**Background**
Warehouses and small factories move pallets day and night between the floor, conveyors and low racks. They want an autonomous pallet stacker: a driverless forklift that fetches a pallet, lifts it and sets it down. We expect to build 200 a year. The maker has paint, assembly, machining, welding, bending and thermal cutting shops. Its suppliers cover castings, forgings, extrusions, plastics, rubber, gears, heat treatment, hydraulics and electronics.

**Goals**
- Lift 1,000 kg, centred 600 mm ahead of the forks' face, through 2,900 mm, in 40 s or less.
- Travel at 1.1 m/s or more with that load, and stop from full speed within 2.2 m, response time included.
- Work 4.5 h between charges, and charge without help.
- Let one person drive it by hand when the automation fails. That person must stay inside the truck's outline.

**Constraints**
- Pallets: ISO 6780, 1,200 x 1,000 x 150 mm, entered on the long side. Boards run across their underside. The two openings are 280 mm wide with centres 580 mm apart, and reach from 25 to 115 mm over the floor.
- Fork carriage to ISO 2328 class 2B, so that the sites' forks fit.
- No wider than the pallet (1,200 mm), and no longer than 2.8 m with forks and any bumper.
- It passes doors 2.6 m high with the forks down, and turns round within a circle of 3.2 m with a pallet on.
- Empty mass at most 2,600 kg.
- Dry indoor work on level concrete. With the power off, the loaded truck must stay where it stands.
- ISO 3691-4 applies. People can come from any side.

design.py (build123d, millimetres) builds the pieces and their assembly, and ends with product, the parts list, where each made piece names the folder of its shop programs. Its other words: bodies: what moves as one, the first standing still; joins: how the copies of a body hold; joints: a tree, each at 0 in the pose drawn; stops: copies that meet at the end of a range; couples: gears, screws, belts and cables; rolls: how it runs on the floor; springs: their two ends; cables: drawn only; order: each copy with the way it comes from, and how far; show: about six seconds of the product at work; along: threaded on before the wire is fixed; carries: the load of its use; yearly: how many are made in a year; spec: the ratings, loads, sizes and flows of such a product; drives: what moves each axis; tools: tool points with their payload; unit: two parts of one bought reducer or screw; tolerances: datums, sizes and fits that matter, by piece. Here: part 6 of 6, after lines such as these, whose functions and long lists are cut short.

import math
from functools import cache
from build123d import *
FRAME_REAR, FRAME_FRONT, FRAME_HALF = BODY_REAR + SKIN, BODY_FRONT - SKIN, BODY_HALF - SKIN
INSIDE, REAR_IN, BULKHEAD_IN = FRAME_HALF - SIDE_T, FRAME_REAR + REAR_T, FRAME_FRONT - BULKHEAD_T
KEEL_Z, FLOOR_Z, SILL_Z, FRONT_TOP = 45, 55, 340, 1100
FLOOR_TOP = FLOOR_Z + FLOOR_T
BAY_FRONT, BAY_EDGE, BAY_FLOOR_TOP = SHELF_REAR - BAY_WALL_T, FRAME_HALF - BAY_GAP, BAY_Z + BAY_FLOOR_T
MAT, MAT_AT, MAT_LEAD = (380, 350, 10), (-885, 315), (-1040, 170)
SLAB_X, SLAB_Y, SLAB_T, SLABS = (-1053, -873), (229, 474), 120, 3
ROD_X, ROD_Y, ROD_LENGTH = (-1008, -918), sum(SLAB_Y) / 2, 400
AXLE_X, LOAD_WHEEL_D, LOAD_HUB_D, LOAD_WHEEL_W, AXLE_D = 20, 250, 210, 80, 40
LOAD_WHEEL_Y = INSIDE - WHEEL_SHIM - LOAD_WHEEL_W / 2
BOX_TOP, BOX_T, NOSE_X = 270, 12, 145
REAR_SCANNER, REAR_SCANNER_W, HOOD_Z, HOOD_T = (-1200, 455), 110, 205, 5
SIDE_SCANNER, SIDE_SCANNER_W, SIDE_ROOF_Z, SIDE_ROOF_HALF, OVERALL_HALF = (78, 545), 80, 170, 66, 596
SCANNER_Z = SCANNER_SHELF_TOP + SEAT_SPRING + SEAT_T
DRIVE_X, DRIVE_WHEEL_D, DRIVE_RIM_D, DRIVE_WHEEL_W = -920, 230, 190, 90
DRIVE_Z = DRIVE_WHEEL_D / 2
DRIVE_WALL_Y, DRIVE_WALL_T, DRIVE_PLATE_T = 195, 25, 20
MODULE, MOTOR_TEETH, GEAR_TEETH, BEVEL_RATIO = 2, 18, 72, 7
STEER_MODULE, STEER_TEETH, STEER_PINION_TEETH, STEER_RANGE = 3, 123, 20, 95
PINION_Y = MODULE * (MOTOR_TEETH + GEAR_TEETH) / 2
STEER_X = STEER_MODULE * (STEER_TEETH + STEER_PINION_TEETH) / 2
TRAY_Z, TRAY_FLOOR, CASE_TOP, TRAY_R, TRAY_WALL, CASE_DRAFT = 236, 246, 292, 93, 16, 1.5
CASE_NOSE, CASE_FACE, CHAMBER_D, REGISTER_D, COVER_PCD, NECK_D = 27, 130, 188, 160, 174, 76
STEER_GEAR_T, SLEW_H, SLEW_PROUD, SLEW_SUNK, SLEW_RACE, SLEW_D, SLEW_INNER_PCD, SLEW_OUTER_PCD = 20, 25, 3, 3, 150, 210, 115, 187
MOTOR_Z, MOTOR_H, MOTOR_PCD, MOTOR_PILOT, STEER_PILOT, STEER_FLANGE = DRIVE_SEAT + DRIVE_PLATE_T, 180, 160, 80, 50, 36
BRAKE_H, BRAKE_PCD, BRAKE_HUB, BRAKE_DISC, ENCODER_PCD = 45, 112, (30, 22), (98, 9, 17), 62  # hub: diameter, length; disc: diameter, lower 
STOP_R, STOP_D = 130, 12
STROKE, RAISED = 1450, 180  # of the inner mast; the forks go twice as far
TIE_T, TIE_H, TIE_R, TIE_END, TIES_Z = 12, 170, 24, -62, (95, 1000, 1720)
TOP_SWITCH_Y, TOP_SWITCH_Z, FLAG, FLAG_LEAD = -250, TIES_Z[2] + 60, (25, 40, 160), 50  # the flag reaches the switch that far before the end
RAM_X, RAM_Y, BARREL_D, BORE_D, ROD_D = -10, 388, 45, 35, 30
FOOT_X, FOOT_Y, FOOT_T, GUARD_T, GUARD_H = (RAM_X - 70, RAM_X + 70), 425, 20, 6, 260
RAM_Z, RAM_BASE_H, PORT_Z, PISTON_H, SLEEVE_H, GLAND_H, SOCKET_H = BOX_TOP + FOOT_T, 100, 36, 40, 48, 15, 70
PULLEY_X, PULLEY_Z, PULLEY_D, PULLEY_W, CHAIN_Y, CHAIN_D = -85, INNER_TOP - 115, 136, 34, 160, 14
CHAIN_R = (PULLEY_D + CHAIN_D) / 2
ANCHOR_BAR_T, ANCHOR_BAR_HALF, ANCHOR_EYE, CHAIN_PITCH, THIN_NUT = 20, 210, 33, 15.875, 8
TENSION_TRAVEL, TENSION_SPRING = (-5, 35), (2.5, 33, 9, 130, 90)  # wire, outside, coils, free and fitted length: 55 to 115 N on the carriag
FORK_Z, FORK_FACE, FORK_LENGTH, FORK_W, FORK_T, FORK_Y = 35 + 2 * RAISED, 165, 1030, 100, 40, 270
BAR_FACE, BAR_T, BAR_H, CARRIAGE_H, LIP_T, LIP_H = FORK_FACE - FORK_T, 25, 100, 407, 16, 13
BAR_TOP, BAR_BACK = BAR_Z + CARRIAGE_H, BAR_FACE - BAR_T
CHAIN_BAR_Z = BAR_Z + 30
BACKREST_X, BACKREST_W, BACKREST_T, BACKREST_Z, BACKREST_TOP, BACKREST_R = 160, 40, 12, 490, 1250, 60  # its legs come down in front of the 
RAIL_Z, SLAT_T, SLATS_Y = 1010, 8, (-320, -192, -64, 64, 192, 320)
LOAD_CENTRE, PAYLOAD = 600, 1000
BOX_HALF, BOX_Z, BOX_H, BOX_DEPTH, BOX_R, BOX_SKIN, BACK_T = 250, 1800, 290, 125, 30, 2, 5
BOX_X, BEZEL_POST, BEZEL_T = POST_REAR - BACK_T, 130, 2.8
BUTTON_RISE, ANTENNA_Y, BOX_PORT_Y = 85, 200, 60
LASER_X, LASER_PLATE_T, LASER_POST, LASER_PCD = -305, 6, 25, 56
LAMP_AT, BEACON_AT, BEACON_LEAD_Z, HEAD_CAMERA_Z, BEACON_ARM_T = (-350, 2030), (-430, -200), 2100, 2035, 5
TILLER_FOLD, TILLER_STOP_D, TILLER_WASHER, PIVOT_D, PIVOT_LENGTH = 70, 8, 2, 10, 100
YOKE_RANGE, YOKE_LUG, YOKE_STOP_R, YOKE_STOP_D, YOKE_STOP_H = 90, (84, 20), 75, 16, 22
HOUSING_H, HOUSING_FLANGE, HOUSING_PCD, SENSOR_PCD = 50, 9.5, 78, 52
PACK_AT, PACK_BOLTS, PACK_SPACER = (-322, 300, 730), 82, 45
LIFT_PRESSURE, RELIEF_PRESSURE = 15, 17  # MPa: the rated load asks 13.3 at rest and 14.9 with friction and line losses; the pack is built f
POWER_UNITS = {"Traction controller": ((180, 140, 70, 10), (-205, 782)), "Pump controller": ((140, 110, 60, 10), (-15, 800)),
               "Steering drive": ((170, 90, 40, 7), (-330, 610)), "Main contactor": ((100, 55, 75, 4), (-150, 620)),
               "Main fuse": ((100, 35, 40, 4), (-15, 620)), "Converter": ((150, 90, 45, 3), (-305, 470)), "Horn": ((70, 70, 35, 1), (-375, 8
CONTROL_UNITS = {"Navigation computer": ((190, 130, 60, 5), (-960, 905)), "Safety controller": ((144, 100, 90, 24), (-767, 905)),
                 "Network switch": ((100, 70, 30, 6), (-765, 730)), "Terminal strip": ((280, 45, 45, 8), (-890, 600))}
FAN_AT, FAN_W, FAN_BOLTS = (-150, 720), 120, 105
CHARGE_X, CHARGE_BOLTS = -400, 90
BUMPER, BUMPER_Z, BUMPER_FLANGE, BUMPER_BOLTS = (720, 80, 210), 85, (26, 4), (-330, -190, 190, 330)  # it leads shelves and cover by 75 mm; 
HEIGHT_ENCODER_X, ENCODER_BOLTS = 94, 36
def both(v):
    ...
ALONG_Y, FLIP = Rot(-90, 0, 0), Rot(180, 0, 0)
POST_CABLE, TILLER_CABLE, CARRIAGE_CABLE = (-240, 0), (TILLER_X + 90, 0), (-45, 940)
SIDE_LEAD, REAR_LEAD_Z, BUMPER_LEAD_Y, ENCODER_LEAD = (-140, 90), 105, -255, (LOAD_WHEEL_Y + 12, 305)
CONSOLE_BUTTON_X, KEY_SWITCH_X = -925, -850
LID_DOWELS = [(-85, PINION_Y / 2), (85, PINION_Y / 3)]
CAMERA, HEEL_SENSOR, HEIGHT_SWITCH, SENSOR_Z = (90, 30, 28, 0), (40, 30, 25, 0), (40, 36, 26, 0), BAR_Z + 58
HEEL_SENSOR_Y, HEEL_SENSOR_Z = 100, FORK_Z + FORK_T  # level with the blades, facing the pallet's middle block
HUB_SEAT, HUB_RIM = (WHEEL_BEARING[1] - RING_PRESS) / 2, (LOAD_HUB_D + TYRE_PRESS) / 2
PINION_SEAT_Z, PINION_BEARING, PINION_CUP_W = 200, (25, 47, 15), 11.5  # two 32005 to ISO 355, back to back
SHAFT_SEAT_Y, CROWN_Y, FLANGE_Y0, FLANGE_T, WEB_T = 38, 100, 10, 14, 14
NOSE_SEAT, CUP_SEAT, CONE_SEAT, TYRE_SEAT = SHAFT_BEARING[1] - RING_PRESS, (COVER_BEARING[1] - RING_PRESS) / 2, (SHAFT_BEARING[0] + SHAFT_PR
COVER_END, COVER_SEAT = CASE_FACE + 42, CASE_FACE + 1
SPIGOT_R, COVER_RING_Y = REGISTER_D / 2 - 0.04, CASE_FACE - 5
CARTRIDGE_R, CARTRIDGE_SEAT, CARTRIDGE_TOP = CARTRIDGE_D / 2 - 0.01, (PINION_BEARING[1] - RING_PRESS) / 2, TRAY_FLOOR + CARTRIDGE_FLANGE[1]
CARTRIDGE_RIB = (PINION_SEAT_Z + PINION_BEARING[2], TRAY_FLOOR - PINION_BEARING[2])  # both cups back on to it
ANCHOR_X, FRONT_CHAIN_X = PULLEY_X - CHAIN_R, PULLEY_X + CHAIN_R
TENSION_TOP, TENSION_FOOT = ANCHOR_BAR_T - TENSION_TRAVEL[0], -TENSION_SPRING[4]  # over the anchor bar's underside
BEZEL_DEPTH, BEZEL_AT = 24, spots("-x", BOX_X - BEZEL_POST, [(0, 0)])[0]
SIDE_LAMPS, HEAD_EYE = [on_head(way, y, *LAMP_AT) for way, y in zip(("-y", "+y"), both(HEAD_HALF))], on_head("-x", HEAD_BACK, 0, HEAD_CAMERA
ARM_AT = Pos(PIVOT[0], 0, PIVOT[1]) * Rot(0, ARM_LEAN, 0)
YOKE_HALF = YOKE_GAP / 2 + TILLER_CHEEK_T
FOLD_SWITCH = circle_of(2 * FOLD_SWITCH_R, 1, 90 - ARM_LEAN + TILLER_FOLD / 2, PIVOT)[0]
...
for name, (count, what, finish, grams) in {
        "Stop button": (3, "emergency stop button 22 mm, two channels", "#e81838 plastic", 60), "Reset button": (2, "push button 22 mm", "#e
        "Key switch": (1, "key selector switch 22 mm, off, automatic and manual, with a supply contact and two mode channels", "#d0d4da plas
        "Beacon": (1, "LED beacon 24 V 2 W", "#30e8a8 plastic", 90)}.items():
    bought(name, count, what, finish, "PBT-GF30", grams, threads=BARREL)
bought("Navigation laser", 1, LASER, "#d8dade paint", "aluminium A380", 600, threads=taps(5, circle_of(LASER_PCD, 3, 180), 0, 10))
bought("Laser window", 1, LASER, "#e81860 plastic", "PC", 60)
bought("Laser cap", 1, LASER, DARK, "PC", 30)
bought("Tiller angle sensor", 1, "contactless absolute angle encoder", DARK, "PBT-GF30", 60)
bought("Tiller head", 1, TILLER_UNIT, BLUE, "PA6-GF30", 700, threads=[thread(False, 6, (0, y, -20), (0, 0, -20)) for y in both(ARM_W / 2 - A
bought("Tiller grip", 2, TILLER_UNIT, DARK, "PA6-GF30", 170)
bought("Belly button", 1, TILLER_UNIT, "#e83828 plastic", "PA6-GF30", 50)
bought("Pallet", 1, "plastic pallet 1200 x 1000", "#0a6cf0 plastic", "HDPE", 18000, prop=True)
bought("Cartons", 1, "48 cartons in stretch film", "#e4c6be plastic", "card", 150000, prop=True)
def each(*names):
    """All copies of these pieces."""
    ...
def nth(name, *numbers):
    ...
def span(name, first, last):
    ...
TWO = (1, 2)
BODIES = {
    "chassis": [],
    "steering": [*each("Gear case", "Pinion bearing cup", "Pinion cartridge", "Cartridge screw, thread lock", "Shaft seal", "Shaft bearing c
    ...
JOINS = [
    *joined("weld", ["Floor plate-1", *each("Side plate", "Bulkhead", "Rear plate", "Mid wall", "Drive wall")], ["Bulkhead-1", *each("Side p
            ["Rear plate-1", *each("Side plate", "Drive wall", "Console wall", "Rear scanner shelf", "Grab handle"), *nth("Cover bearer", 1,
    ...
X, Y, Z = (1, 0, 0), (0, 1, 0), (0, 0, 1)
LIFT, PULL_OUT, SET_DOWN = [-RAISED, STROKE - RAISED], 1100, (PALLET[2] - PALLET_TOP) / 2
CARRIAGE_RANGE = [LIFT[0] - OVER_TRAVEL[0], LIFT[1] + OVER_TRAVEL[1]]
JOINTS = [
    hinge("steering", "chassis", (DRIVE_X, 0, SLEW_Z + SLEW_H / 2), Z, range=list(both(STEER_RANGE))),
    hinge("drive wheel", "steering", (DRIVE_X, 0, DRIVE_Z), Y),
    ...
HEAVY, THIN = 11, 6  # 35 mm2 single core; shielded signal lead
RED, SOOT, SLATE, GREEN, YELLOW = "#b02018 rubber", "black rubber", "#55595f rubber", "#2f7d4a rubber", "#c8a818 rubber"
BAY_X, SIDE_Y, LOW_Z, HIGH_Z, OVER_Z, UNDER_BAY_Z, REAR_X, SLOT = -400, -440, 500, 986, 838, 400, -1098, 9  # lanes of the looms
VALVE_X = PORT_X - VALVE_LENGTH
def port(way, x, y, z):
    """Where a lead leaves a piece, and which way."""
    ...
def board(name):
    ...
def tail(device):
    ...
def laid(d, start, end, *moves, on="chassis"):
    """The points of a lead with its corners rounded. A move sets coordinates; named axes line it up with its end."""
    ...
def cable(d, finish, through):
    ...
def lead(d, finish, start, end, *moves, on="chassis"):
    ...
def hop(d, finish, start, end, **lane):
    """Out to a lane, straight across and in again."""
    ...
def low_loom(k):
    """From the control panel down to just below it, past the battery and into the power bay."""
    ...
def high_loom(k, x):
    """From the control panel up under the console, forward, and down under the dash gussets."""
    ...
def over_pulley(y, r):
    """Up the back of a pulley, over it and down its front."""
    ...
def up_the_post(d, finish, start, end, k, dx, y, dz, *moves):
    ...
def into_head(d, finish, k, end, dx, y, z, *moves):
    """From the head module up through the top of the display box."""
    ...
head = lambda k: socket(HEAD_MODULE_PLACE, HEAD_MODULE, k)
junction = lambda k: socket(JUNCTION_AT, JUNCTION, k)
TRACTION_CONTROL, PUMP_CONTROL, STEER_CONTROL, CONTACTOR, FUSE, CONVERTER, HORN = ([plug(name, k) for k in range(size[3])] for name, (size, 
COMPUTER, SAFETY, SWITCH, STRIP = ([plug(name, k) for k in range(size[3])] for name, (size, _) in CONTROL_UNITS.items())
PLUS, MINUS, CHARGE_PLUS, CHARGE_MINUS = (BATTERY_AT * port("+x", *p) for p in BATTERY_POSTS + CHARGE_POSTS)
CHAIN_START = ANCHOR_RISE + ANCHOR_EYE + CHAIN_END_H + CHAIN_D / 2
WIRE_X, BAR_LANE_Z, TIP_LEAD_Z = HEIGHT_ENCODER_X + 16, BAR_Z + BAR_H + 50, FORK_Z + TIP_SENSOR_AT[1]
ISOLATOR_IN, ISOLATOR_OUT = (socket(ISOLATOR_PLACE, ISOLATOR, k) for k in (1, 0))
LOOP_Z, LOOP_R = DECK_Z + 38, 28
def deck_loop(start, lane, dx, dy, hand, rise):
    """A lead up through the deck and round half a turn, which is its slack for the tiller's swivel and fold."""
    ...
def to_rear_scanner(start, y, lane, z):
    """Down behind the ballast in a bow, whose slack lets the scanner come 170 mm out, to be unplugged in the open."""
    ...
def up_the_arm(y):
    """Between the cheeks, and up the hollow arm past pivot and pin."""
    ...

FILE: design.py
# Supply rails
#   24 V traction, 200 A: battery, isolator, main fuse, main contactor with its precharge resistor; then traction controller (195 A at peak) and pump controller (120 A), which share the 200 A over CAN.
#   24 V steering, 50 A: its own fuse ahead of the contactor, so that the truck steers until it stands; two cores of 10 mm2 to the steering drive (60 A at peak).
#   24 V charging, 100 A: floor contacts to the battery, which switches them itself. Its manager reports charge and charging over CAN, and the truck stays braked while it charges.
#   24 V electronics, 12.5 A: 20 A branch fuse, isolated converter, key switch and fused terminal strip; then computer, safety controller (with its scanners and encoders), network switch
#     (with the carriage, 15 W by PoE+), vehicle board (with the drives' logic), fan and head module.
#   24 V safe rails, 3 A: three on the vehicle board, each closed by its own pair of the safety controller's relays, for brake, contactor coil and lowering valve.
# Motors: traction motor, traction controller, three cores of 35 mm2; its encoder, same controller. Steering motor with its encoder, steering drive, hybrid cable; zero switch, same drive.
#   Pump motor, pump controller, two cores of 35 mm2. Brake, contactor coil, lowering valve and horn: one output and lead each on the vehicle board. Fan: terminal strip.
# Lift limits, on the pump controller: the top switch slows the last 100 mm of the forks' way up, and the pressure sensor stops the lifting of more than 1,050 kg. Lowering and travel stay live.
# Sensors: tiller head, tiller angle and battery, CAN leads to the vehicle board. Cameras, heel and tip sensors, carriage junction, and from there one cable over the middle pulley
#   to the network switch. Laser, head camera, display, lamps, beacon and reset buttons, head module, which a supply and an Ethernet lead in the post reach.
# Stop circuit, all in two channels straight to the safety controller: three stop buttons (the two on the display box in series), four scanners, bumper, mode key, the bay's mat, and the tiller's fold and belly switches.
#   It reads speed, steering angle and fork height from the three encoders, picks the scanners' fields by them, and allows 0.3 m/s with the forks over 500 mm and 0.2 m/s with a field muted at a pallet.
#   The key selects the mode in two opposed channels; if they disagree the truck stays braked, and each change of mode needs a standstill and a reset.
#     Automatic: the computer drives and the tiller head is dead. The tiller must be parked and the mat free: folding the one or stepping on the other stops the truck.
#     Manual: the computer is locked out. The truck drives, at 0.5 m/s at most, only with the driver on the mat and the tiller folded 10 to 60 degrees.
#   A scanner, the mat or the fold switch brakes by the motor, at 0.7 m/s2 with the forks low and 0.3 with them raised, then takes the torque off and closes the brake; the contactor stays in.
#   The fields are sized for the brake alone, which stops the laden truck from 1.29 m/s in 1.4 m at 0.59 m/s2 with the wheel rolling: 1.9 m with the response time.
#   A stop button, the bumper, the belly switch or too high a speed opens all three safe rails and the drives' safe torque off: the contactor drops, the brake closes and the lowering valve shuts.
CABLES = [
    # lift chains, hoses and the height encoder's wire, whose clip on the backrest's bracket is left out
    *(cable(CHAIN_D, "blackened steel", [["chassis", [ANCHOR_X, y, TIES_Z[2] + ANCHOR_BAR_T + CHAIN_START], Z], *over_pulley(y, CHAIN_R),
                                         ["carriage", [FRONT_CHAIN_X, y, CHAIN_BAR_Z + ANCHOR_BAR_T + CHAIN_START], (0, 0, -1)]]) for y in both(CHAIN_Y)),
    *(lead(13, SOOT, Pos(PACK_AT) * port("-z", *p), port("-x", VALVE_X, y, RAM_Z + PORT_Z), "z", "y") for p, y in zip(PACK_PORTS, both(RAM_Y))),
    cable(1, STEEL, [["chassis", [WIRE_X, WIRE_Y, BOX_TOP + ENCODER_H], Z], ["carriage", [WIRE_X, WIRE_Y, BAR_TOP - BAR_H - 10.5], Z]]),
    # traction and charging rails
    lead(HEAVY, RED, ISOLATOR_IN, PLUS, dict(x=-368), dict(z=780), "yz"), lead(HEAVY, RED, ISOLATOR_OUT, FUSE[0], dict(x=-396), dict(z=720), "yz"),
    lead(8, RED, FUSE[2], STEER_CONTROL[6], dict(x=-320), dict(z=520), "y", "z"),
    hop(HEAVY, RED, FUSE[3], CONTACTOR[1], x=-362), hop(HEAVY, RED, CONTACTOR[2], PUMP_CONTROL[2], x=-378), hop(HEAVY, RED, CONTACTOR[3], TRACTION_CONTROL[1], x=-362),
    hop(HEAVY, SOOT, MINUS, PUMP_CONTROL[0], x=-365), hop(HEAVY, SOOT, PUMP_CONTROL[3], TRACTION_CONTROL[0], x=-358), hop(8, SOOT, TRACTION_CONTROL[2], STEER_CONTROL[0], x=-350),
    *(lead(HEAVY, colour, port("+z", CHARGE_X + 16, y, FLOOR_Z), post, dict(z=200), dict(y=post.position.Y, z=350), "z") for colour, y, post in ((RED, 12, CHARGE_PLUS), (SOOT, -12, CHARGE_MINUS))),
    # motors, brake and their sensors
    *(lead(HEAVY, "#d86a18 rubber", TRACTION_CONTROL[5 + k], DRIVE * port("+x", *gland), dict(x=-825 + 20 * k), "yz") for k, gland in enumerate(MOTOR_GLANDS[::-1])),
    *(lead(HEAVY, colour, PUMP_CONTROL[5 + k], Pos(PACK_AT) * port("-y", *PACK_TERMINALS[k]), dict(x=PACK_AT[0] + PACK_TERMINALS[k][0] - 16 * k), dict(y=100), "xyz") for k, colour in enumerate((RED, SOOT))),
    lead(THIN, SLATE, TRACTION_CONTROL[8], port("+z", DRIVE_X, 0, MOTOR_TOP + BRAKE_H + 24), dict(x=-840), dict(z=700), "xy"),
    lead(10, "#d86a18 rubber", STEER_CONTROL[1], STEER_AXIS * port("-y", 0, -44, MOTOR_Z + 207), dict(x=-385), dict(y=-130, z=OVER_Z), "x", "z"),
    lead(5, SLATE, STEER_CONTROL[2], port("+z", DRIVE_X - STOP_R, 0, MOTOR_Z + 30), dict(x=-410), dict(y=-260, z=OVER_Z), dict(x=-680), dict(z=LOW_Z), "x", "y"),
    lead(THIN, SLATE, board("brake"), port("-y", DRIVE_X, -64, MOTOR_TOP + 30), dict(y=-400), dict(z=LOW_Z), dict(y=-200), "xz"),
    # electronics rail
    hop(THIN, RED, FUSE[1], CONVERTER[0], x=-342), hop(THIN, SOOT, PUMP_CONTROL[1], CONVERTER[1], x=-414), lead(8, RED, STRIP[7], CONVERTER[2], *low_loom(0), "yz"),
    hop(THIN, RED, STRIP[0], board("supply"), y=-392), hop(THIN, RED, STRIP[1], COMPUTER[0], y=-412), hop(THIN, RED, STRIP[4], SAFETY[0], y=-437), hop(THIN, RED, STRIP[6], SWITCH[0], y=-392),
    lead(5, RED, STRIP[2], port("-y", REAR_IN + 12, FAN_AT[0] - FAN_W / 2, FAN_AT[1]), dict(y=-410), dict(z=LOW_Z + 12), "x", dict(y=-255), "z"),
    lead(5, RED, STRIP[3], tail(KEY_SWITCH), dict(y=-484), dict(z=1040), "xyz"),
    # outputs, CAN and Ethernet
    lead(THIN, SLATE, board("contactor"), CONTACTOR[0], *low_loom(1), "y", "z"), lead(THIN, SLATE, board("horn"), HORN[0], *low_loom(2), "y", "z"),
    lead(THIN, SLATE, board("valve"), Pos(PACK_AT) * port("-y", 0, -193, 60), *low_loom(3), dict(y=58), "z", "x"),
    lead(THIN, SLATE, board("drives"), STEER_CONTROL[5], *low_loom(4), "y", "z"), hop(THIN, SLATE, STEER_CONTROL[3], TRACTION_CONTROL[3], x=-340), hop(THIN, SLATE, TRACTION_CONTROL[9], PUMP_CONTROL[9], x=-338),
    hop(THIN, SLATE, COMPUTER[1], board("computer"), y=-406), hop(THIN, GREEN, COMPUTER[4], SWITCH[3], y=-424),
    lead(THIN, SLATE, board("battery"), BATTERY_AT * port("+x", *BATTERY_BUS), *low_loom(12), "y", "z"), hop(THIN, GREEN, SAFETY[11], SWITCH[2], y=-436),
    lead(5, SLATE, PUMP_CONTROL[7], Pos(PACK_AT) * port("+z", *PACK_SENSOR), dict(z=890), "xy"),
    lead(5, SLATE, PUMP_CONTROL[8], HEIGHT_SWITCH_AT * port("-y", 0, -HEIGHT_SWITCH[1] / 2, 12), dict(z=CARRIAGE_CABLE[1]), dict(x=-270, y=CARRIAGE_CABLE[0] - 7), "x", dict(z=1200), dict(y=TOP_SWITCH_Y, z=1260)),
    lead(THIN, SLATE, board("angle"), TILLER * turned_over(-HOUSING_H - 26), dict(y=SIDE_Y + SLOT), dict(z=OVER_Z - SLOT), "x", "y"),
    # stop circuit
    hop(THIN, YELLOW, SAFETY[1], board("enable"), y=-446), lead(THIN, YELLOW, SAFETY[3], TRACTION_CONTROL[4], *low_loom(8), "y", "z"), lead(THIN, YELLOW, SAFETY[4], STEER_CONTROL[4], *low_loom(9), "y", "z"),
    lead(THIN, YELLOW, SAFETY[5], PUMP_CONTROL[4], *low_loom(11), "y", "z"), lead(THIN, YELLOW, SAFETY[10], port("-x", HEIGHT_ENCODER_X - 26, *ENCODER_LEAD), *low_loom(5), "z", "y"),
    *(lead(THIN, YELLOW, SAFETY[8 + k], at * port("-x", -SIDE_SCANNER_W / 2, -sign * SIDE_SCANNER_W / 4, SIDE_LEAD[1] - SCANNER_Z), *low_loom(6 + k), dict(y=sign * LOAD_WHEEL_Y, z=SIDE_LEAD[1] + 110), "z", dict(x=SIDE_LEAD[0]), "y")
      for k, (at, (_, sign)) in enumerate(zip(SIDE_SCANNERS, SIDES))),
    lead(THIN, YELLOW, SAFETY[13], port("-y", DRIVE_X, -25, MOTOR_TOP + BRAKE_H + 15), dict(y=SIDE_Y - 4 * SLOT), dict(z=LOW_Z - 2 * SLOT), dict(y=-160), "xz"),
    lead(THIN, YELLOW, SAFETY[14], STEER_AXIS * port("-x", -30, 0, MOTOR_Z + 220), dict(y=SIDE_Y - 3 * SLOT), dict(z=LOW_Z - 2 * SLOT), dict(y=-200), dict(y=-130, z=MOTOR_Z + 220), "y"),
    lead(THIN, YELLOW, SAFETY[12], tail(STOP_BUTTONS[2]), dict(y=-455), dict(z=1020), dict(x=CONSOLE_BUTTON_X - 40), "xyz"),
    lead(THIN, YELLOW, SAFETY[2], port("+x", FRAME_REAR, BUMPER_LEAD_Y, BUMPER_Z), dict(y=-480), dict(z=LOW_Z - SLOT), dict(x=REAR_X + 8), "y", "z"),
    to_rear_scanner(SAFETY[6], -REAR_SCANNER[1], -REAR_SCANNER[1], LOW_Z + 3 * SLOT), to_rear_scanner(SAFETY[7], REAR_SCANNER[1], -487, LOW_Z + SLOT),
    lead(5, YELLOW, SAFETY[18], Pos(0, 6, 0) * tail(KEY_SWITCH), dict(y=-470), dict(z=1030), "xyz"),
    lead(5, YELLOW, SAFETY[19], port("-z", *MAT_LEAD, BAY_FLOOR_TOP), dict(y=-470), dict(z=LOW_Z - 3 * SLOT), dict(x=REAR_X), dict(z=UNDER_BAY_Z), "y", "x", "z"),
    up_the_post(THIN, YELLOW, SAFETY[15], up(5) * tail(STOP_BUTTONS[0]), 1, -4, 5, -4, "x", dict(y=-80), dict(y=-150, z=BOX_Z - BUTTON_RISE + 5)),
    lead(THIN, YELLOW, *(up(-5) * tail(at) for at in STOP_BUTTONS[:2])),
    # post, display box and head
    up_the_post(8, SOOT, STRIP[5], head(3), 0, 5, 5, 5, dict(x=-372), "yz"), up_the_post(THIN, GREEN, SWITCH[4], head(4), 2, 5, -5, 5, dict(x=-358), "yz"),
    *(up_the_post(4, SOOT, COMPUTER[2 + k], tail(ANTENNAS[k]), 3 + k, -3 - 4 * k, -7 + 6 * k, -3 - 4 * k, dict(x=-385), dict(y=(2 * k - 1) * ANTENNA_Y, z=BOX_Z + 55), "x") for k in range(2)),
    *(lead(5, SLATE, head(k), tail(device), dict(x=x), dict(y=y), "z", "x") for k, device, x, y in ((2, RESET_BUTTONS[0], -382, -160), (1, RESET_BUTTONS[1], -366, 120))),
    hop(THIN, SLATE, head(0), BEZEL_AT * Pos(0, BOX_Z + 10, BEZEL_T) * FLIP, x=-355),
    into_head(5, SLATE, 5, tail(SIDE_LAMPS[1]), 5, BOX_PORT_Y, LAMP_AT[1], dict(y=BOX_PORT_Y + 25), "xyz"), into_head(THIN, GREEN, 6, port("-z", LASER_X, 0, LASER_FOOT), -4, BOX_PORT_Y, 2000, dict(x=LASER_X, y=0, z=2080)),
    into_head(THIN, GREEN, 7, tail(HEAD_EYE), -5, 4 - BOX_PORT_Y, 1990, dict(x=-380, y=0, z=HEAD_CAMERA_Z)), into_head(5, SLATE, 8, tail(SIDE_LAMPS[0]), 5, 4 - BOX_PORT_Y, LAMP_AT[1], dict(y=-BOX_PORT_Y - 25), "xyz"),
    into_head(5, SLATE, 9, tail(BEACON), 0, -5 - BOX_PORT_Y, BEACON_LEAD_Z, "x", "y"),
    # tiller: its CAN lead, its belly switch and its fold switch
    cable(4, SOOT, deck_loop(board("tiller"), 3, -5, 4, 1, 5) + up_the_arm(3)), cable(4, SOOT, deck_loop(SAFETY[16], 0, 3, 4, 1, 0) + up_the_arm(-3)),
    cable(4, SOOT, [*deck_loop(SAFETY[17], 1, -1, -5, -1, 0), *(["tiller yoke", [FOLD_SWITCH[0] + dx, -YOKE_HALF - 22, z], way] for dx, z, way in ((40, LOOP_Z, (-1, 0, 0)), (0, LOOP_Z + 40, Z), (0, FOLD_SWITCH[1] - 6, Z)))]),
    # carriage: a slack bow, the tensioner, the middle pulley, the gland in the chain bar, and up into the junction
    cable(10, SOOT, [*laid(10, SWITCH[5], port("-z", ANCHOR_X, 0, 1560), *high_loom(7, -262), dict(y=CARRIAGE_CABLE[0] - 75), dict(y=CARRIAGE_CABLE[0] + 4, z=CARRIAGE_CABLE[1]), "x", dict(z=1230), dict(y=80, z=1370), dict(y=0, z=1490)),
                     *(["tensioner", list(at.position), Z] for at in (TENSIONER * up(TENSION_FOOT), LEAD_GLANDS[0] * up(25))), *over_pulley(0, PULLEY_D / 2 + 5),
                     ["carriage", list((LEAD_GLANDS[1] * up(25)).position), (0, 0, -1)], *laid(10, LEAD_GLANDS[1] * FLIP, JUNCTION_AT * FLIP, dict(z=CHAIN_BAR_Z - 55), "x", on="carriage")]),
    *(lead(5, SOOT, junction(k), port("+z", BAR_FACE + 14, y, z + 15), dict(z=BAR_LANE_Z - 10), "xy", on="carriage")
      for k, y, z in ((1, -HEEL_SENSOR_Y, HEEL_SENSOR_Z), (2, 0, SENSOR_Z), (4, HEEL_SENSOR_Y, HEEL_SENSOR_Z))),
    lead(5, SOOT, junction(3), port("-x", BACKREST_X + 5, junction(3).position.Y, RAIL_Z - 14), "z", on="carriage"),
    *(lead(3.5, SOOT, junction(k), port("-x", FORK_FACE + FORK_LENGTH - 39, y - 2.5, TIP_LEAD_Z), dict(z=BAR_LANE_Z + 10), dict(x=BAR_FACE - 12), dict(y=y + 10), dict(x=BAR_FACE + 20), "z", dict(x=FORK_FACE + 50),
           dict(x=FORK_FACE + 90, y=y - 2.5), on="carriage") for k, y in ((0, FORK_W / 2 - FORK_Y), (5, FORK_W / 2 + FORK_Y)))]

WAYS = {"+x": X, "-x": (-1, 0, 0), "+y": Y, "-y": (0, -1, 0), "+z": Z, "-z": (0, 0, -1)}
HANDS = ((1, "-y", "+y"), (2, "+y", "-y"))  # the copy's number, outward, inward

def put(copies, way=None, travel=100, **more):
    """One step: a copy, all copies of a piece, or a list of copies, and the way they come from."""
    copies = copies if isinstance(copies, list) else each(copies) if copies in COUNT else [copies]
    return {"put": copies, **({"from": list(WAYS.get(way, way) if isinstance(way, str) else way), "travel": travel} if way else {}), **more}


def group(name, *steps):
    return {"group": name, "steps": list(steps)}


def normal(at, sign=1):
    return tuple(sign * Plane(at).z_dir)


def bearing(name, k, parts=("inner", "outer")):
    return [f"{name} {part}-{k}" for part in parts]


def panel_device(copy, at, nut_number):
    return [put(copy, normal(at), 40), put(f"Panel nut-{nut_number}", normal(at, -1), 35)]


CONE = ("cone", "cup")
SLOPE = normal(CAP_AT)
CHASSIS = [
    put("Floor plate"), put("Mid wall", "+z", 300), put("Drive wall", "+z", 300), put("Side plate-1", "-y"), put("Side plate-2", "+y"), put("Rear plate", "-x"), put("Bulkhead", "+x", 400),
    put("Inner cheek", "+x", 400), put("Wheel box top", "+x", 400), put("Battery shelf", "+z", 1000), put("Dash gusset", "+z", 400), put("Dash plate", "+z", 200), put("Console wall", "+z", 800),
    put("Bay wall", "+y", 450), put("Cover bearer-1", "+z", 450), put(nth("Cover bearer", 2, 3, 4), "-y", 250), put(nth("Cover bearer", 5, 6, 7), "+z", 800), put("Deck bar", "+z", 400), put("Rear scanner shelf", "-x"), put("Grab handle", "-x"),
    *(put([f"{name}-{k}" for name in ("Skirt rail", "Side scanner shelf")], out) for k, out, _ in HANDS), *(put(f"Fender-{k}", "+z", 50) for k in TWO)]
RUNNING_GEAR = [
    *(put(copy, normal(at), 20) for (_, at), copy in zip(GROMMET_SEATS[:-1] + LOOM_SEATS[:-1], each("Grommet")[:-1] + each("Loom grommet"))),
    *(step for k, out, inward in HANDS for step in (
        group(f"load wheel {k}", put(f"Load wheel hub-{k}"), put([f"Load tyre band-{k}", f"Load tyre-{k}"], out), put(bearing("Wheel bearing", 2 * k - 1), inward, 30), put(f"Hub spacer-{k}", out),
              put(bearing("Wheel bearing", 2 * k), out, 30), put(f"Wheel spacer-{2 * k - 1}", inward, 20), put(f"Wheel spacer-{2 * k}", out, 20)),
        put(f"@load wheel {k}", "+x", 300), put(f"Load axle-{k}", out, 200), put(nth("Axle screw, thread lock", k, k + 2), out, 40))),
    put("Anti-tip pad", "-z", 30), put("Anti-tip screw", "-z", 50), put("Charging contacts", "-z", 30), put("Contact screw", "-z", 30),
    put("Tail weight", "-x", 200), put("Tail bolt, thread lock", "+x", 70), put("Battery slide", "+y", 1000), put("Slide screw", "+z", 30), put("Battery stop, thread lock-1", "+z", 30)]
DRIVE_UNIT = [
    group("bevel pinion", put("Pinion cartridge"), put(bearing("Pinion bearing", 1, CONE), "-z", 30), put("Pinion shim", "-z", 20), put("Bevel pinion", "-z"), put("Cone spacer", "+z"),
          put(bearing("Pinion bearing", 2, CONE), "+z"), put("Gear key", path=[[5, 0, 0], [0, 0, 40]])),
    group("wheel shaft", put("Wheel shaft"), put("Wheel stud", "-y", 50)),
    group("case cover", put("Case cover"), put("Cover O-ring", "-y", 20), put("Drain plug", "+y", 30)),
    group("drive wheel", put("Drive rim"), put(each("Drive tyre band", "Drive tyre"), "-y")),
    group("traction motor", put(each("Traction stator", "Traction rotor")), put("Motor key", "+x", 20), put("Motor pinion", "-z", 40), put("Motor washer", "-z", 20), put("Motor pinion screw, thread lock", "-z", 30),
          put("Brake key", "+x", 20), put(each("Brake", "Brake disc"), "+z"), put("Brake screw", "+z", 70), put("Encoder magnet, thread lock", "+z", 20), put("Motor encoder", "+z", 30), put("Encoder screw", "+z", 30)),
    group("drive plate", put("Drive plate"), put(nth("Steering stop", 2, 3), "-z", 30), put("Zero switch", "+z", 40), put(each("Steering motor", "Steering output"), "+z"), put("Steering motor screw", "+z", 40),
          put("Steering key", normal(STEER_PINION_AT * Rot(0, 90, 0)), 20), put("Steering pinion", "-z", 40), put("Gear washer-2", "-z", 20), put("Gear bolt, thread lock-2", "-z", 30)),
    group("drive unit", put("Gear case"), put("@bevel pinion", "+z", 150), put("Cartridge screw, thread lock", "+z", 60), put("Drive gear", "+z", 60), put("Gear washer-1", "+z", 30),
          put("Gear bolt, thread lock-1", "+z", 40), put(bearing("Shaft bearing", 1, CONE), "-y", 50), put("Shaft seal", "-y", 30), put("@wheel shaft", "-y", 260), put("Crown spacer", "+y"), put("Crown shim", "+y"),
          put("Crown key", path=[[12, 0, 0], [0, 100, 0]]), put("Crown wheel", "+y"), put("Bearing spacer", "+y", 40), put("Bearing shim", "+y", 40), put("@case cover", "+y"), put("Case cover screw", "+y", 80), put(bearing("Cover bearing", 1, CONE), "+y", 60),
          put("Shaft washer", "+y", 50), put("Shaft bolt, thread lock", "+y", 60), put("End cap", "+y", 30), put("@drive wheel", "-y", 150), put("Wheel nut", "-y", 100), put("Case dowel", "+z", 30), put("Steering gear", "+z", 40),
          put("Steering gear screw", "+z", 50), put("Nose seal", "+z", 20), put("Steering stop-1", "+z", 30), put(each("Slewing ring inner", "Slewing ring outer"), "+z", 50), put("Inner ring screw", "+z", 60),
          put("@drive plate", "+z"), put("Outer ring screw", "+z", 50), put("@traction motor", "+z", 380), put("Motor screw", "+z", 40), put("Filler plug", "+z", 70)),
    put("@drive unit", "+z", 1300), put("Drive pin", "+z", 60), put("Drive bolt", "+z", 60),
    *(put(f"Ballast slab-{2 * layer + k}", path=[[0, 0, max(SILL_Z + 8 - FLOOR_TOP - layer * SLAB_T, 20)], [0, (2 * k - 3) * 400, 0]]) for layer in range(SLABS) for k in TWO),
    *(put(nth(name, k, k + 2), "+z", travel) for name, travel in (("Ballast rod", ROD_LENGTH), ("Ballast washer", 40), ("Ballast nut", 40)) for k in TWO)]
ELECTRICS = [
    *(put(name, path=[[0, 0, -300], [0, 700, 0]]) for name in ("Battery isolator", "Isolator screw, thread lock")),
    put("Fan", "+x", 60), put("Fan screw", "+x", 40), put("Pack spacer", "-x", 30), put("Power pack", "+y", 350), put("Pack screw", "+x"),
    group("power panel", put("Power panel"), put(each(*POWER_UNITS), "-x", 30), put("Power unit screw, thread lock", "-x", 30)),
    put(span("Panel post", 1, 4), "-x", 20), put("@power panel", "-y", 600), put(span("Panel screw", 1, 4), "-x", 20),
    group("control panel", put("Control panel"), put(each(*CONTROL_UNITS), "-y", 30), put("Control unit screw", "-y", 30), put("Board post", "-y", 20), put("Vehicle board", "-y", 30), put("Board screw", "-y", 20)),
    put(span("Panel post", 5, 8), "-y", 20), put("@control panel", "-y", 250), put(span("Panel screw", 5, 8), "-y", 20),
    group("tiller housing", put("Tiller housing"), put(bearing("Tiller bearing", 1), "-z", 20), put("Tiller spacer", "+z", 50), put(bearing("Tiller bearing", 2), "+z", 20)), put("@tiller housing", "-z", 60), put("Tiller housing screw", "-z"),
    put("Deck cover", "+z", 450), put("Deck cover screw", "+z", 30), put("Yoke stop", "+z", 30), put("Yoke stop screw", "+z", 40), put("Height encoder", "+z"), put("Height encoder screw", "+z", 30)]
CYLINDERS = [step for k in TWO for step in (
    group(f"rod {k}", put(f"Piston rod-{k}"), put(f"Piston-{k}", "-z", 40), put(f"Piston seal-{k}", "-z", 30), put(f"Guide band-{k}", in_place="wound")),
    group(f"gland {k}", put(f"Cylinder gland-{k}"), put(f"Rod bush-{k}", "+z", 50), put(f"Wiper-{k}", "+z", 20)),
    group(f"cylinder {k}", put(f"Cylinder barrel-{k}"), put(f"Cylinder base-{k}", "-z", 30), put(f"Head sleeve-{k}", "+z", 30), put(f"@rod {k}", "+z", STROKE), put(f"@gland {k}", "+z", 400)))]
ANCHORS = [group(f"anchor {k}", put(f"Chain anchor-{k}"), put(f"Anchor top nut-{k}", "-z", 80), put(f"Chain end-{k}", "+z", 40), put(f"Chain pin-{k}", "-y", 50), put(f"Chain pin nut-{k}", "+y", 20)) for k in range(1, 5)]


def rollers(first, screws):
    """Four rollers, and their screws from between the rails."""
    return [step for n, (k, out, inward) in enumerate(HANDS * 2) for step in (
        put([f"Roller hub-{first + n}", f"Roller ring-{first + n}"], out, 30), put(span(screws, 4 * n + 1, 4 * n + 4), inward, 50))]


MAST = [
    *CYLINDERS, *ANCHORS, group("tensioner", put("Tension sleeve"), put("Tension spring", "+z", 130)),
    *(group(f"pulley {k}", put(copy), put(bearing("Pulley bearing", 2 * k - 1), normal(at, -1), 30), put(f"Pulley spacer-{3 * k - 1}", normal(at), 30), put(bearing("Pulley bearing", 2 * k), normal(at), 30),
            put(f"Pulley spacer-{3 * k - 2}", normal(at, -1), 20), put(f"Pulley spacer-{3 * k}", normal(at), 20)) for k, (copy, at) in enumerate(zip(each("Chain pulley", "Cable pulley"), PULLEYS), 1)),
    group("mast head", put("Mast head"), put("Pulley keeper", "-z", 50), put("Pulley lug", "-z", 50), put("Rod socket", "-z", 50), put(each("Head tie", "Head apron"), "-z", 150)),
    # the head's lugs are bored before the rails go on; the middle pulley comes first, while the driver can pass through the empty lugs beside it
    group("inner mast", put("@mast head"), put("Inner rail", "-z", 200), put("Head cheek", "-x"), put("Inner tie", "-x"), put("Top flag", "-x", 30),
          *(step for k, at in zip((3, 2, 1), PULLEYS[::-1]) for step in (put(f"@pulley {k}", "-z", 150), put(f"Pulley pin-{k}", normal(at), 68), put(f"Pulley washer-{k}", normal(at, -1), 20), put(f"Pulley bolt, thread lock-{k}", normal(at, -1), 30))),
          *rollers(1, "Mast roller screw")),
    group("carriage", put("Chain bar"), put("Roller plate-1", "-y"), put("Roller plate-2", "+y"), put("Lower fork bar", "+x"), put("Upper fork bar", "+x"), put("Heel plate", "+x"), put("Lead gland-2", "+z", 30), *rollers(5, "Carriage roller screw"),
          put("@anchor 3", "+z"), put("@anchor 4", "+z"), put(nth("Anchor nut", 3, 4), "-z", 50), put(nth("Anchor lock nut", 3, 4), "-z", 50), put("Carriage junction", "+z", 50), put("Junction screw, thread lock", "+z", 30),
          put(["Pallet camera-1", *each("Heel sensor")], "+x", 30), put("Sensor screw", "+x", 30)),
    group("mast", put("Outer rail"), put("Mast tie", "-x", 200), put("Anchor bar", "+z", 350), *(put([f"{name}-{k}" for name in ("Mast foot", "Cylinder collar", "Upper gusset", "Lower gusset")], out) for k, out, _ in HANDS),
          put("Right foot guard", "-y"), put("Left foot guard", "+y"), *(put(f"@cylinder {k}", path=[[0, 0, GUARD_H + FOOT_T], [0, y, 0]]) for k, y in zip(TWO, both(100))),
          *(step for k, out, _ in HANDS for step in (put(f"Collar strap-{k}", out, 30), put(nth("Strap screw, thread lock", k, k + 2), out, 30), put(f"Cylinder screw-{k}", out, 40))), put("Burst valve", "-x", 40),
          put("@anchor 1", "+z"), put("@anchor 2", "+z"), put(nth("Anchor nut", 1, 2), "-z", 50), put(nth("Anchor lock nut", 1, 2), "-z", 50), put("Top switch", "+x", 30), put("Top switch screw", "+x", 30),
          put("@tensioner", "-z", 50), put("Tension washer", "+z", 20), put("Lead gland-1", "+z", 30),
          put("Spherical washer", "+z", 20), put("Conical seat", "+z", 20), put("@inner mast", "+z", 2000), put("Rod washer", "+z", 40), put("Rod screw", "+z", 80), put("@carriage", "-z", 1100), put("Carriage stop", "+x", 50), put("Stop screw", "+x", 40)),
    put("@mast", "+z", 1300), put("Mast bolt, thread lock", "+x", 400), put("Mast screen", "-x", 30), put("Screen washer", "-x", 20), put("Screen screw", "-x", 30)]
FRONT_END = [
    *(step for k, out, _ in HANDS for step in (
        group(f"fork {k}", put([f"Fork-{k}", *nth("Fork hook", k, k + 2)]), put(f"Tip sensor-{k}", "+y", 30), put(nth("Tip screw", 2 * k - 1, 2 * k), "+y", 30)), put(f"@fork {k}", out, 400))),
    put("Fork latch", "+z", 60),
    group("backrest", put("Backrest frame"), put("Backrest slat", "+x", 60), put("Backrest rail", "+x", 60), put("Backrest bracket", "-x", 60),
          *(put(f"Backrest leg bolt, thread lock-{k}", out, 40) for k, out, _ in HANDS), put("Pallet camera-2", "-z", 30), put("Camera screw, thread lock", "-z", 30)),
    put("@backrest", "+z", 800), *(put(nth("Backrest bolt, thread lock", k, k + 2), out, 50) for k, out, _ in HANDS)]
HEAD = [
    group("display box", put("Box back"), put("Box side-1", "-y"), put("Box side-2", "+y"), put("Box grommet", "+z", 20), put(each("Loom grommet")[-1], "-x", 20), put("Head module", "-x", 150), put("Head module screw", "-x", 150),
          *(step for n, (copy, at) in enumerate(zip([*nth("Stop button", 1, 2), *each("Reset button", "Antenna")], STOP_BUTTONS[:2] + RESET_BUTTONS + ANTENNAS), 1) for step in panel_device(copy, at, n)),
          put("Bezel post", "-x", 150)),
    group("bezel", put("Display bezel"), put("Display", "-x", 30), put("Display screw", "+x", 40)),
    group("sensor head", put("Sensor head"), *(step for n, (copy, at) in enumerate(zip(each("Signal lamp", "Head camera"), [*SIDE_LAMPS, HEAD_EYE]), 9) for step in panel_device(copy, at, n))),
    group("beacon", put("Beacon arm"), *panel_device("Beacon-1", BEACON, 12)),
    group("laser", put(each("Navigation laser", "Laser window", "Laser cap")), put("Laser post", "-z", 30)),
    group("post", put("Sensor post"), put("Laser plate", "+z", 30), put(each("Grommet")[-1], "+z", 20), put("@laser", "+z", 30), put("Laser screw", "-z", 30), put("@display box", "-x", 60), put("Box screw", "-x", 160), put("@bezel", "-x", 60),
          put("Bezel screw", "-x", 30), put("@sensor head", "+z", 400), put("@beacon", "+z", 160), put("Head screw", "+z", 50)),
    put("@post", "-x", 300), put("Post screw", "+x", 30),
    group("tiller head", put(each("Tiller head", "Tiller grip", "Belly button"))),
    group("tiller", put("Tiller disc"), put("Tiller shaft", "-z", 30), put("Tiller cheek", "+z", 30), put("Tiller stop", "-y", 120), put("Tiller arm", normal(ARM_AT), 120), put("Thrust washer", "+x", 60),
          put("Tiller bolt", "-y", 130), put("Arm pin", "+y", 70), put("Tiller spring", "+y", 70), put("Spring arbor", "+y", 70), put("Tiller nut", "+y", 30), put("Fold switch", "-y", 20),
          put("@tiller head", normal(TILLER_HEAD), 60), put("Tiller head screw-1", "-y", 30), put("Tiller head screw-2", "+y", 30)),
    put("@tiller", path=[[0, 0, 75], [-250, 0, 0]]), put("Tiller shaft washer", "-z", 30), put("Tiller magnet, thread lock", "-z", 30), put("Tiller angle sensor", "-z", 30), put("Angle sensor screw", "-z", 30), put("Drag screw", path=[[0, 40, 0], [0, 0, -100], [0, 600, 0]])]
CLOSING = [
    put("Battery", "+y", 950), *(put(nth("Battery bolt, thread lock", k, k + 2), "+z", 40) for k in TWO), put("Battery stop, thread lock-2", "+z", 30), put("Levelling spring", "+z", 20),
    *(group(f"{name} {k}", put(f"{name}-{k}"), put(f"{plate}-{k}", "-z", 20), put(span(f"{name} screw", 4 * k - 3, 4 * k), "-z", 30), *(put(f"{part}-{k}", "+x", 30) for part in plugs))
      for name, plate, *plugs in (("Safety scanner", "Rear scanner seat", "Scanner plug"), ("Side scanner", "Side scanner seat")) for k in TWO),
    *(put(f"@Safety scanner {k}", "-x", 150) for k in TWO), *(put(f"@Side scanner {k}", "+z", 150) for k in TWO), put("Levelling screw, thread lock", "+z", 40),
    *(step for k, out, _ in HANDS for step in (put(f"Side scanner roof-{k}", out, 50), put(nth("Roof screw", k, k + 2), out, 30))),
    put("Scanner hood", "-x", 50), put("Hood screw", "-x", 30), put("Bumper", "-x", 50), put("Bumper screw", "-x", 60),
    group("bay floor", put("Bay floor"), put("Presence mat", "+z", 20)), put("@bay floor", path=[[0, 0, 5], [0, 450, 0]]), put("Bay floor screw, thread lock", "+z", 30),
    put("Bay side", "+z", 800), put(nth("Bay side screw, thread lock", 1, 2), "+x", 30), put(nth("Bay side screw, thread lock", 3, 4), "-x", 30),
    *(step for hand, (_, out, _) in zip(("Right", "Left"), HANDS) for step in (group(f"{hand} panel", put(f"{hand} panel"), put(f"{hand} trim", out, 20)), put(f"@{hand} panel", out, 200))),
    put("Front panel screw", "+x", 30), put("Rear panel screw", "-x", 30), *(put(f"Panel foot screw-{k}", out, 30) for k, out, _ in HANDS),
    put("Bay step", "+y"), put("Step screw, thread lock", "+y", 30),
    group("console", put("Console cover"), *panel_device("Stop button-3", STOP_BUTTONS[2], 7), *panel_device("Key switch-1", KEY_SWITCH, 8)), put("@console", "+z", 300), put("Console cap", SLOPE, 50),
    put(span("Console screw", 1, 4), SLOPE, 30), put(span("Console screw", 5, 8), "+z", 30), put("Top cover", "+z", 450), put("Top cover screw", "+z", 30),
    put("Back pad", "+z", 450), put("Pad washer", "+x", 20), put("Pad screw", "+x", 30), put("Rear cover", "-x"), put("Rear cover screw", "-x", 30),
    put("Pallet", "+x", 1100), put("Cartons", "+z", 900)]

RAM_AREA = 2 * math.pi * BORE_D ** 2 / 4

product = {
    "name": "Driverless counterbalanced pallet stacker robot",
    "yearly": 200,
    "pieces": PIECES,
    "bodies": BODIES,
    "joins": JOINS,
    "joints": JOINTS,

    # the cylinders end the lift; the carriage's own stops only keep it in its rails
    "stops": [{"joint": "lift", "at": LIFT[0], "between": ["Piston-1", "Cylinder base-1"]}, {"joint": "lift", "at": LIFT[1], "between": ["Piston-1", "Cylinder gland-1"]},
              {"joint": "carriage", "at": CARRIAGE_RANGE[0], "between": ["Roller plate-1", "Carriage stop-1"]}, {"joint": "carriage", "at": CARRIAGE_RANGE[1], "between": ["Roller plate-1", "Mast head-1"]},
              {"joint": "steering", "at": -STEER_RANGE, "between": ["Steering stop-1", "Steering stop-2"]}, {"joint": "steering", "at": STEER_RANGE, "between": ["Steering stop-1", "Steering stop-3"]},
              *({"joint": "tiller yoke", "at": at, "between": ["Tiller disc-1", stop]} for at, stop in zip(both(YOKE_RANGE), each("Yoke stop"))),
              *({"joint": "tiller", "at": at, "between": ["Tiller arm-1", "Tiller stop-1"]} for at in (-TILLER_FOLD, 0)),
              *({"joint": "tensioner", "at": at, "between": [copy, "Anchor bar-1"]} for at, copy in zip(TENSION_TRAVEL, each("Tension washer", "Tension sleeve")))],
    "springs": [{"copy": "Tiller spring-1", "from": ["tiller yoke", list(SPRING_TIPS[0])], "to": ["tiller", list(SPRING_TIPS[1])]},
                {"copy": "Tension spring-1", "from": ["chassis", list(TENSIONER.position)], "to": ["tensioner", list((TENSIONER * up(TENSION_FOOT)).position)]}],
    "couples": [{"follows": "steering pinion", "drive": "steering", "ratio": -STEER_TEETH / STEER_PINION_TEETH, "between": ["Steering pinion-1", "Steering gear-1"]},
                {"follows": "bevel pinion", "drive": "drive wheel", "ratio": -BEVEL_RATIO, "between": ["Bevel pinion-1", "Crown wheel-1"], "unit": True},
                {"follows": "traction rotor", "drive": "bevel pinion", "ratio": -GEAR_TEETH / MOTOR_TEETH, "between": ["Motor pinion-1", "Drive gear-1"]},
                {"follows": "carriage", "drive": "lift", "ratio": 1, "cable": True}],
    "rolls": {"along": X, "wheels": [["drive wheel", "Drive tyre-1"], ["right load wheel", "Load tyre-1"], ["left load wheel", "Load tyre-2"]]},
    "drives": [{"joint": "drive wheel", "by": ["Traction stator-1", "Traction rotor-1"], "rated": 125, "peak": 375, "speed": 643, "brake": True, "with": "steering"},
               {"joint": "steering", "by": ["Steering motor-1", "Steering output-1"], "rated": 230, "peak": 690, "speed": 84},
               # two pistons of 35 mm, at working pressure and at the relief valve; the brake is the power pack's check valve
               {"joint": "lift", "by": ["Cylinder barrel-1", "Piston-1"], "rated": round(LIFT_PRESSURE * RAM_AREA, -2), "peak": round(RELIEF_PRESSURE * RAM_AREA, -2), "speed": 50, "brake": True}],
    "tools": [{"on": "Fork-1", "at": [FORK_FACE + LOAD_CENTRE, -FORK_Y, FORK_Z + FORK_T], "payload_kg": PAYLOAD / 2}, {"on": "Fork-2", "at": [FORK_FACE + LOAD_CENTRE, FORK_Y, FORK_Z + FORK_T], "payload_kg": PAYLOAD / 2}],
    "cables": CABLES,
    "order": [*CHASSIS, *RUNNING_GEAR, *DRIVE_UNIT, *ELECTRICS, *MAST, *FRONT_END, *HEAD, *CLOSING],
    "tolerances": {
        "Gear case": {"general": "ISO 2768-mK", "datums": [[TRAY_R - TRAY_WALL / 2, PINION_Y / 4, CASE_TOP], [0, PINION_Y, PINION_SEAT_Z + 10]],
                      "features": [*({"at": [x, y, CASE_TOP - 5], "d": 8, "size": "H7", "position": 0.03} for x, y in LID_DOWELS),
                                   {"at": [0, SHAFT_SEAT_Y + 10, DRIVE_Z], "d": NOSE_SEAT, "size": "JS6", "ra": 1.6}, {"at": [0, CASE_FACE - 6, DRIVE_Z], "d": REGISTER_D, "size": "H7", "position": 0.05}]},
        "Steering gear": {"general": "ISO 2768-mK", "datums": [[STOP_R, 0, 0]], "features": [{"at": [x, y, 5], "d": 8.05, "size": "H7", "position": 0.03} for x, y in LID_DOWELS]},
        "Drive plate": {"general": "ISO 2768-mK", "datums": [[STOP_R, 0, 0], [0, 0, DRIVE_PLATE_T / 2]],
                        "features": [{"at": [0, 0, SLEW_SUNK - 1], "d": SLEW_D, "size": "H8", "position": 0.05}, {"at": [STEER_X, 0, DRIVE_PLATE_T / 2], "d": STEER_PILOT, "size": "H7", "position": 0.05}]},
        "Pinion cartridge": {"features": [{"at": [CARTRIDGE_SEAT, 0, z], "size": "JS7", "ra": 1.6} for z in (CARTRIDGE_RIB[0] - 5, CARTRIDGE_RIB[1] + 5)]},
        "Case cover": {"features": [{"at": [SPIGOT_R, 0, CASE_FACE - 2], "size": "h7"}, {"at": [CUP_SEAT, 0, COVER_SEAT + 8], "size": "JS7", "ra": 1.6}]},
        "Wheel shaft": {"features": [{"at": [CONE_SEAT, 0, SHAFT_SEAT_Y + 10], "size": "js6", "ra": 0.8}]},
        "Load wheel hub": {"features": [*({"at": [HUB_SEAT, 0, z], "size": "JS7", "ra": 1.6} for z in (10, LOAD_WHEEL_W - 10)), {"at": [HUB_RIM, 0, LOAD_WHEEL_W / 2], "size": "js7"}]},
        "Drive rim": {"features": [{"at": [TYRE_SEAT, 0, 0], "size": "js7"}]}},
    "carries": [{"on": each("Fork"), "newtons": 9.81 * PAYLOAD}, {"on": ["Bay floor-1"], "newtons": 1000}, {"on": ["Bay step-1"], "newtons": 1000}],
    "show": [{"move": {"roll": 500}, "seconds": 1}, {"move": {"lift": LIFT[1]}, "seconds": 1.6}, {"move": {"lift": SET_DOWN}, "seconds": 1.6},
             {"move": {"roll": 500 - PULL_OUT, "pallet": PULL_OUT}, "seconds": 1.3}, {"move": {"steering": 90}, "seconds": 0.8}],
    "spec": {"grams": 2150000, "volts": 24, "watts": 1000, "run_hours": 4.5, "size": [2553, 1200, 2325], "use": "vehicle, indoor",
             "flows": [{"of": "oil", "bar": 10 * RELIEF_PRESSURE, "in": [VALVE_X + 5, y, RAM_Z + PORT_Z], "out": [RAM_X, y, RAM_Z + RAM_BASE_H + 20], "bore": 5} for y in both(RAM_Y)]}}
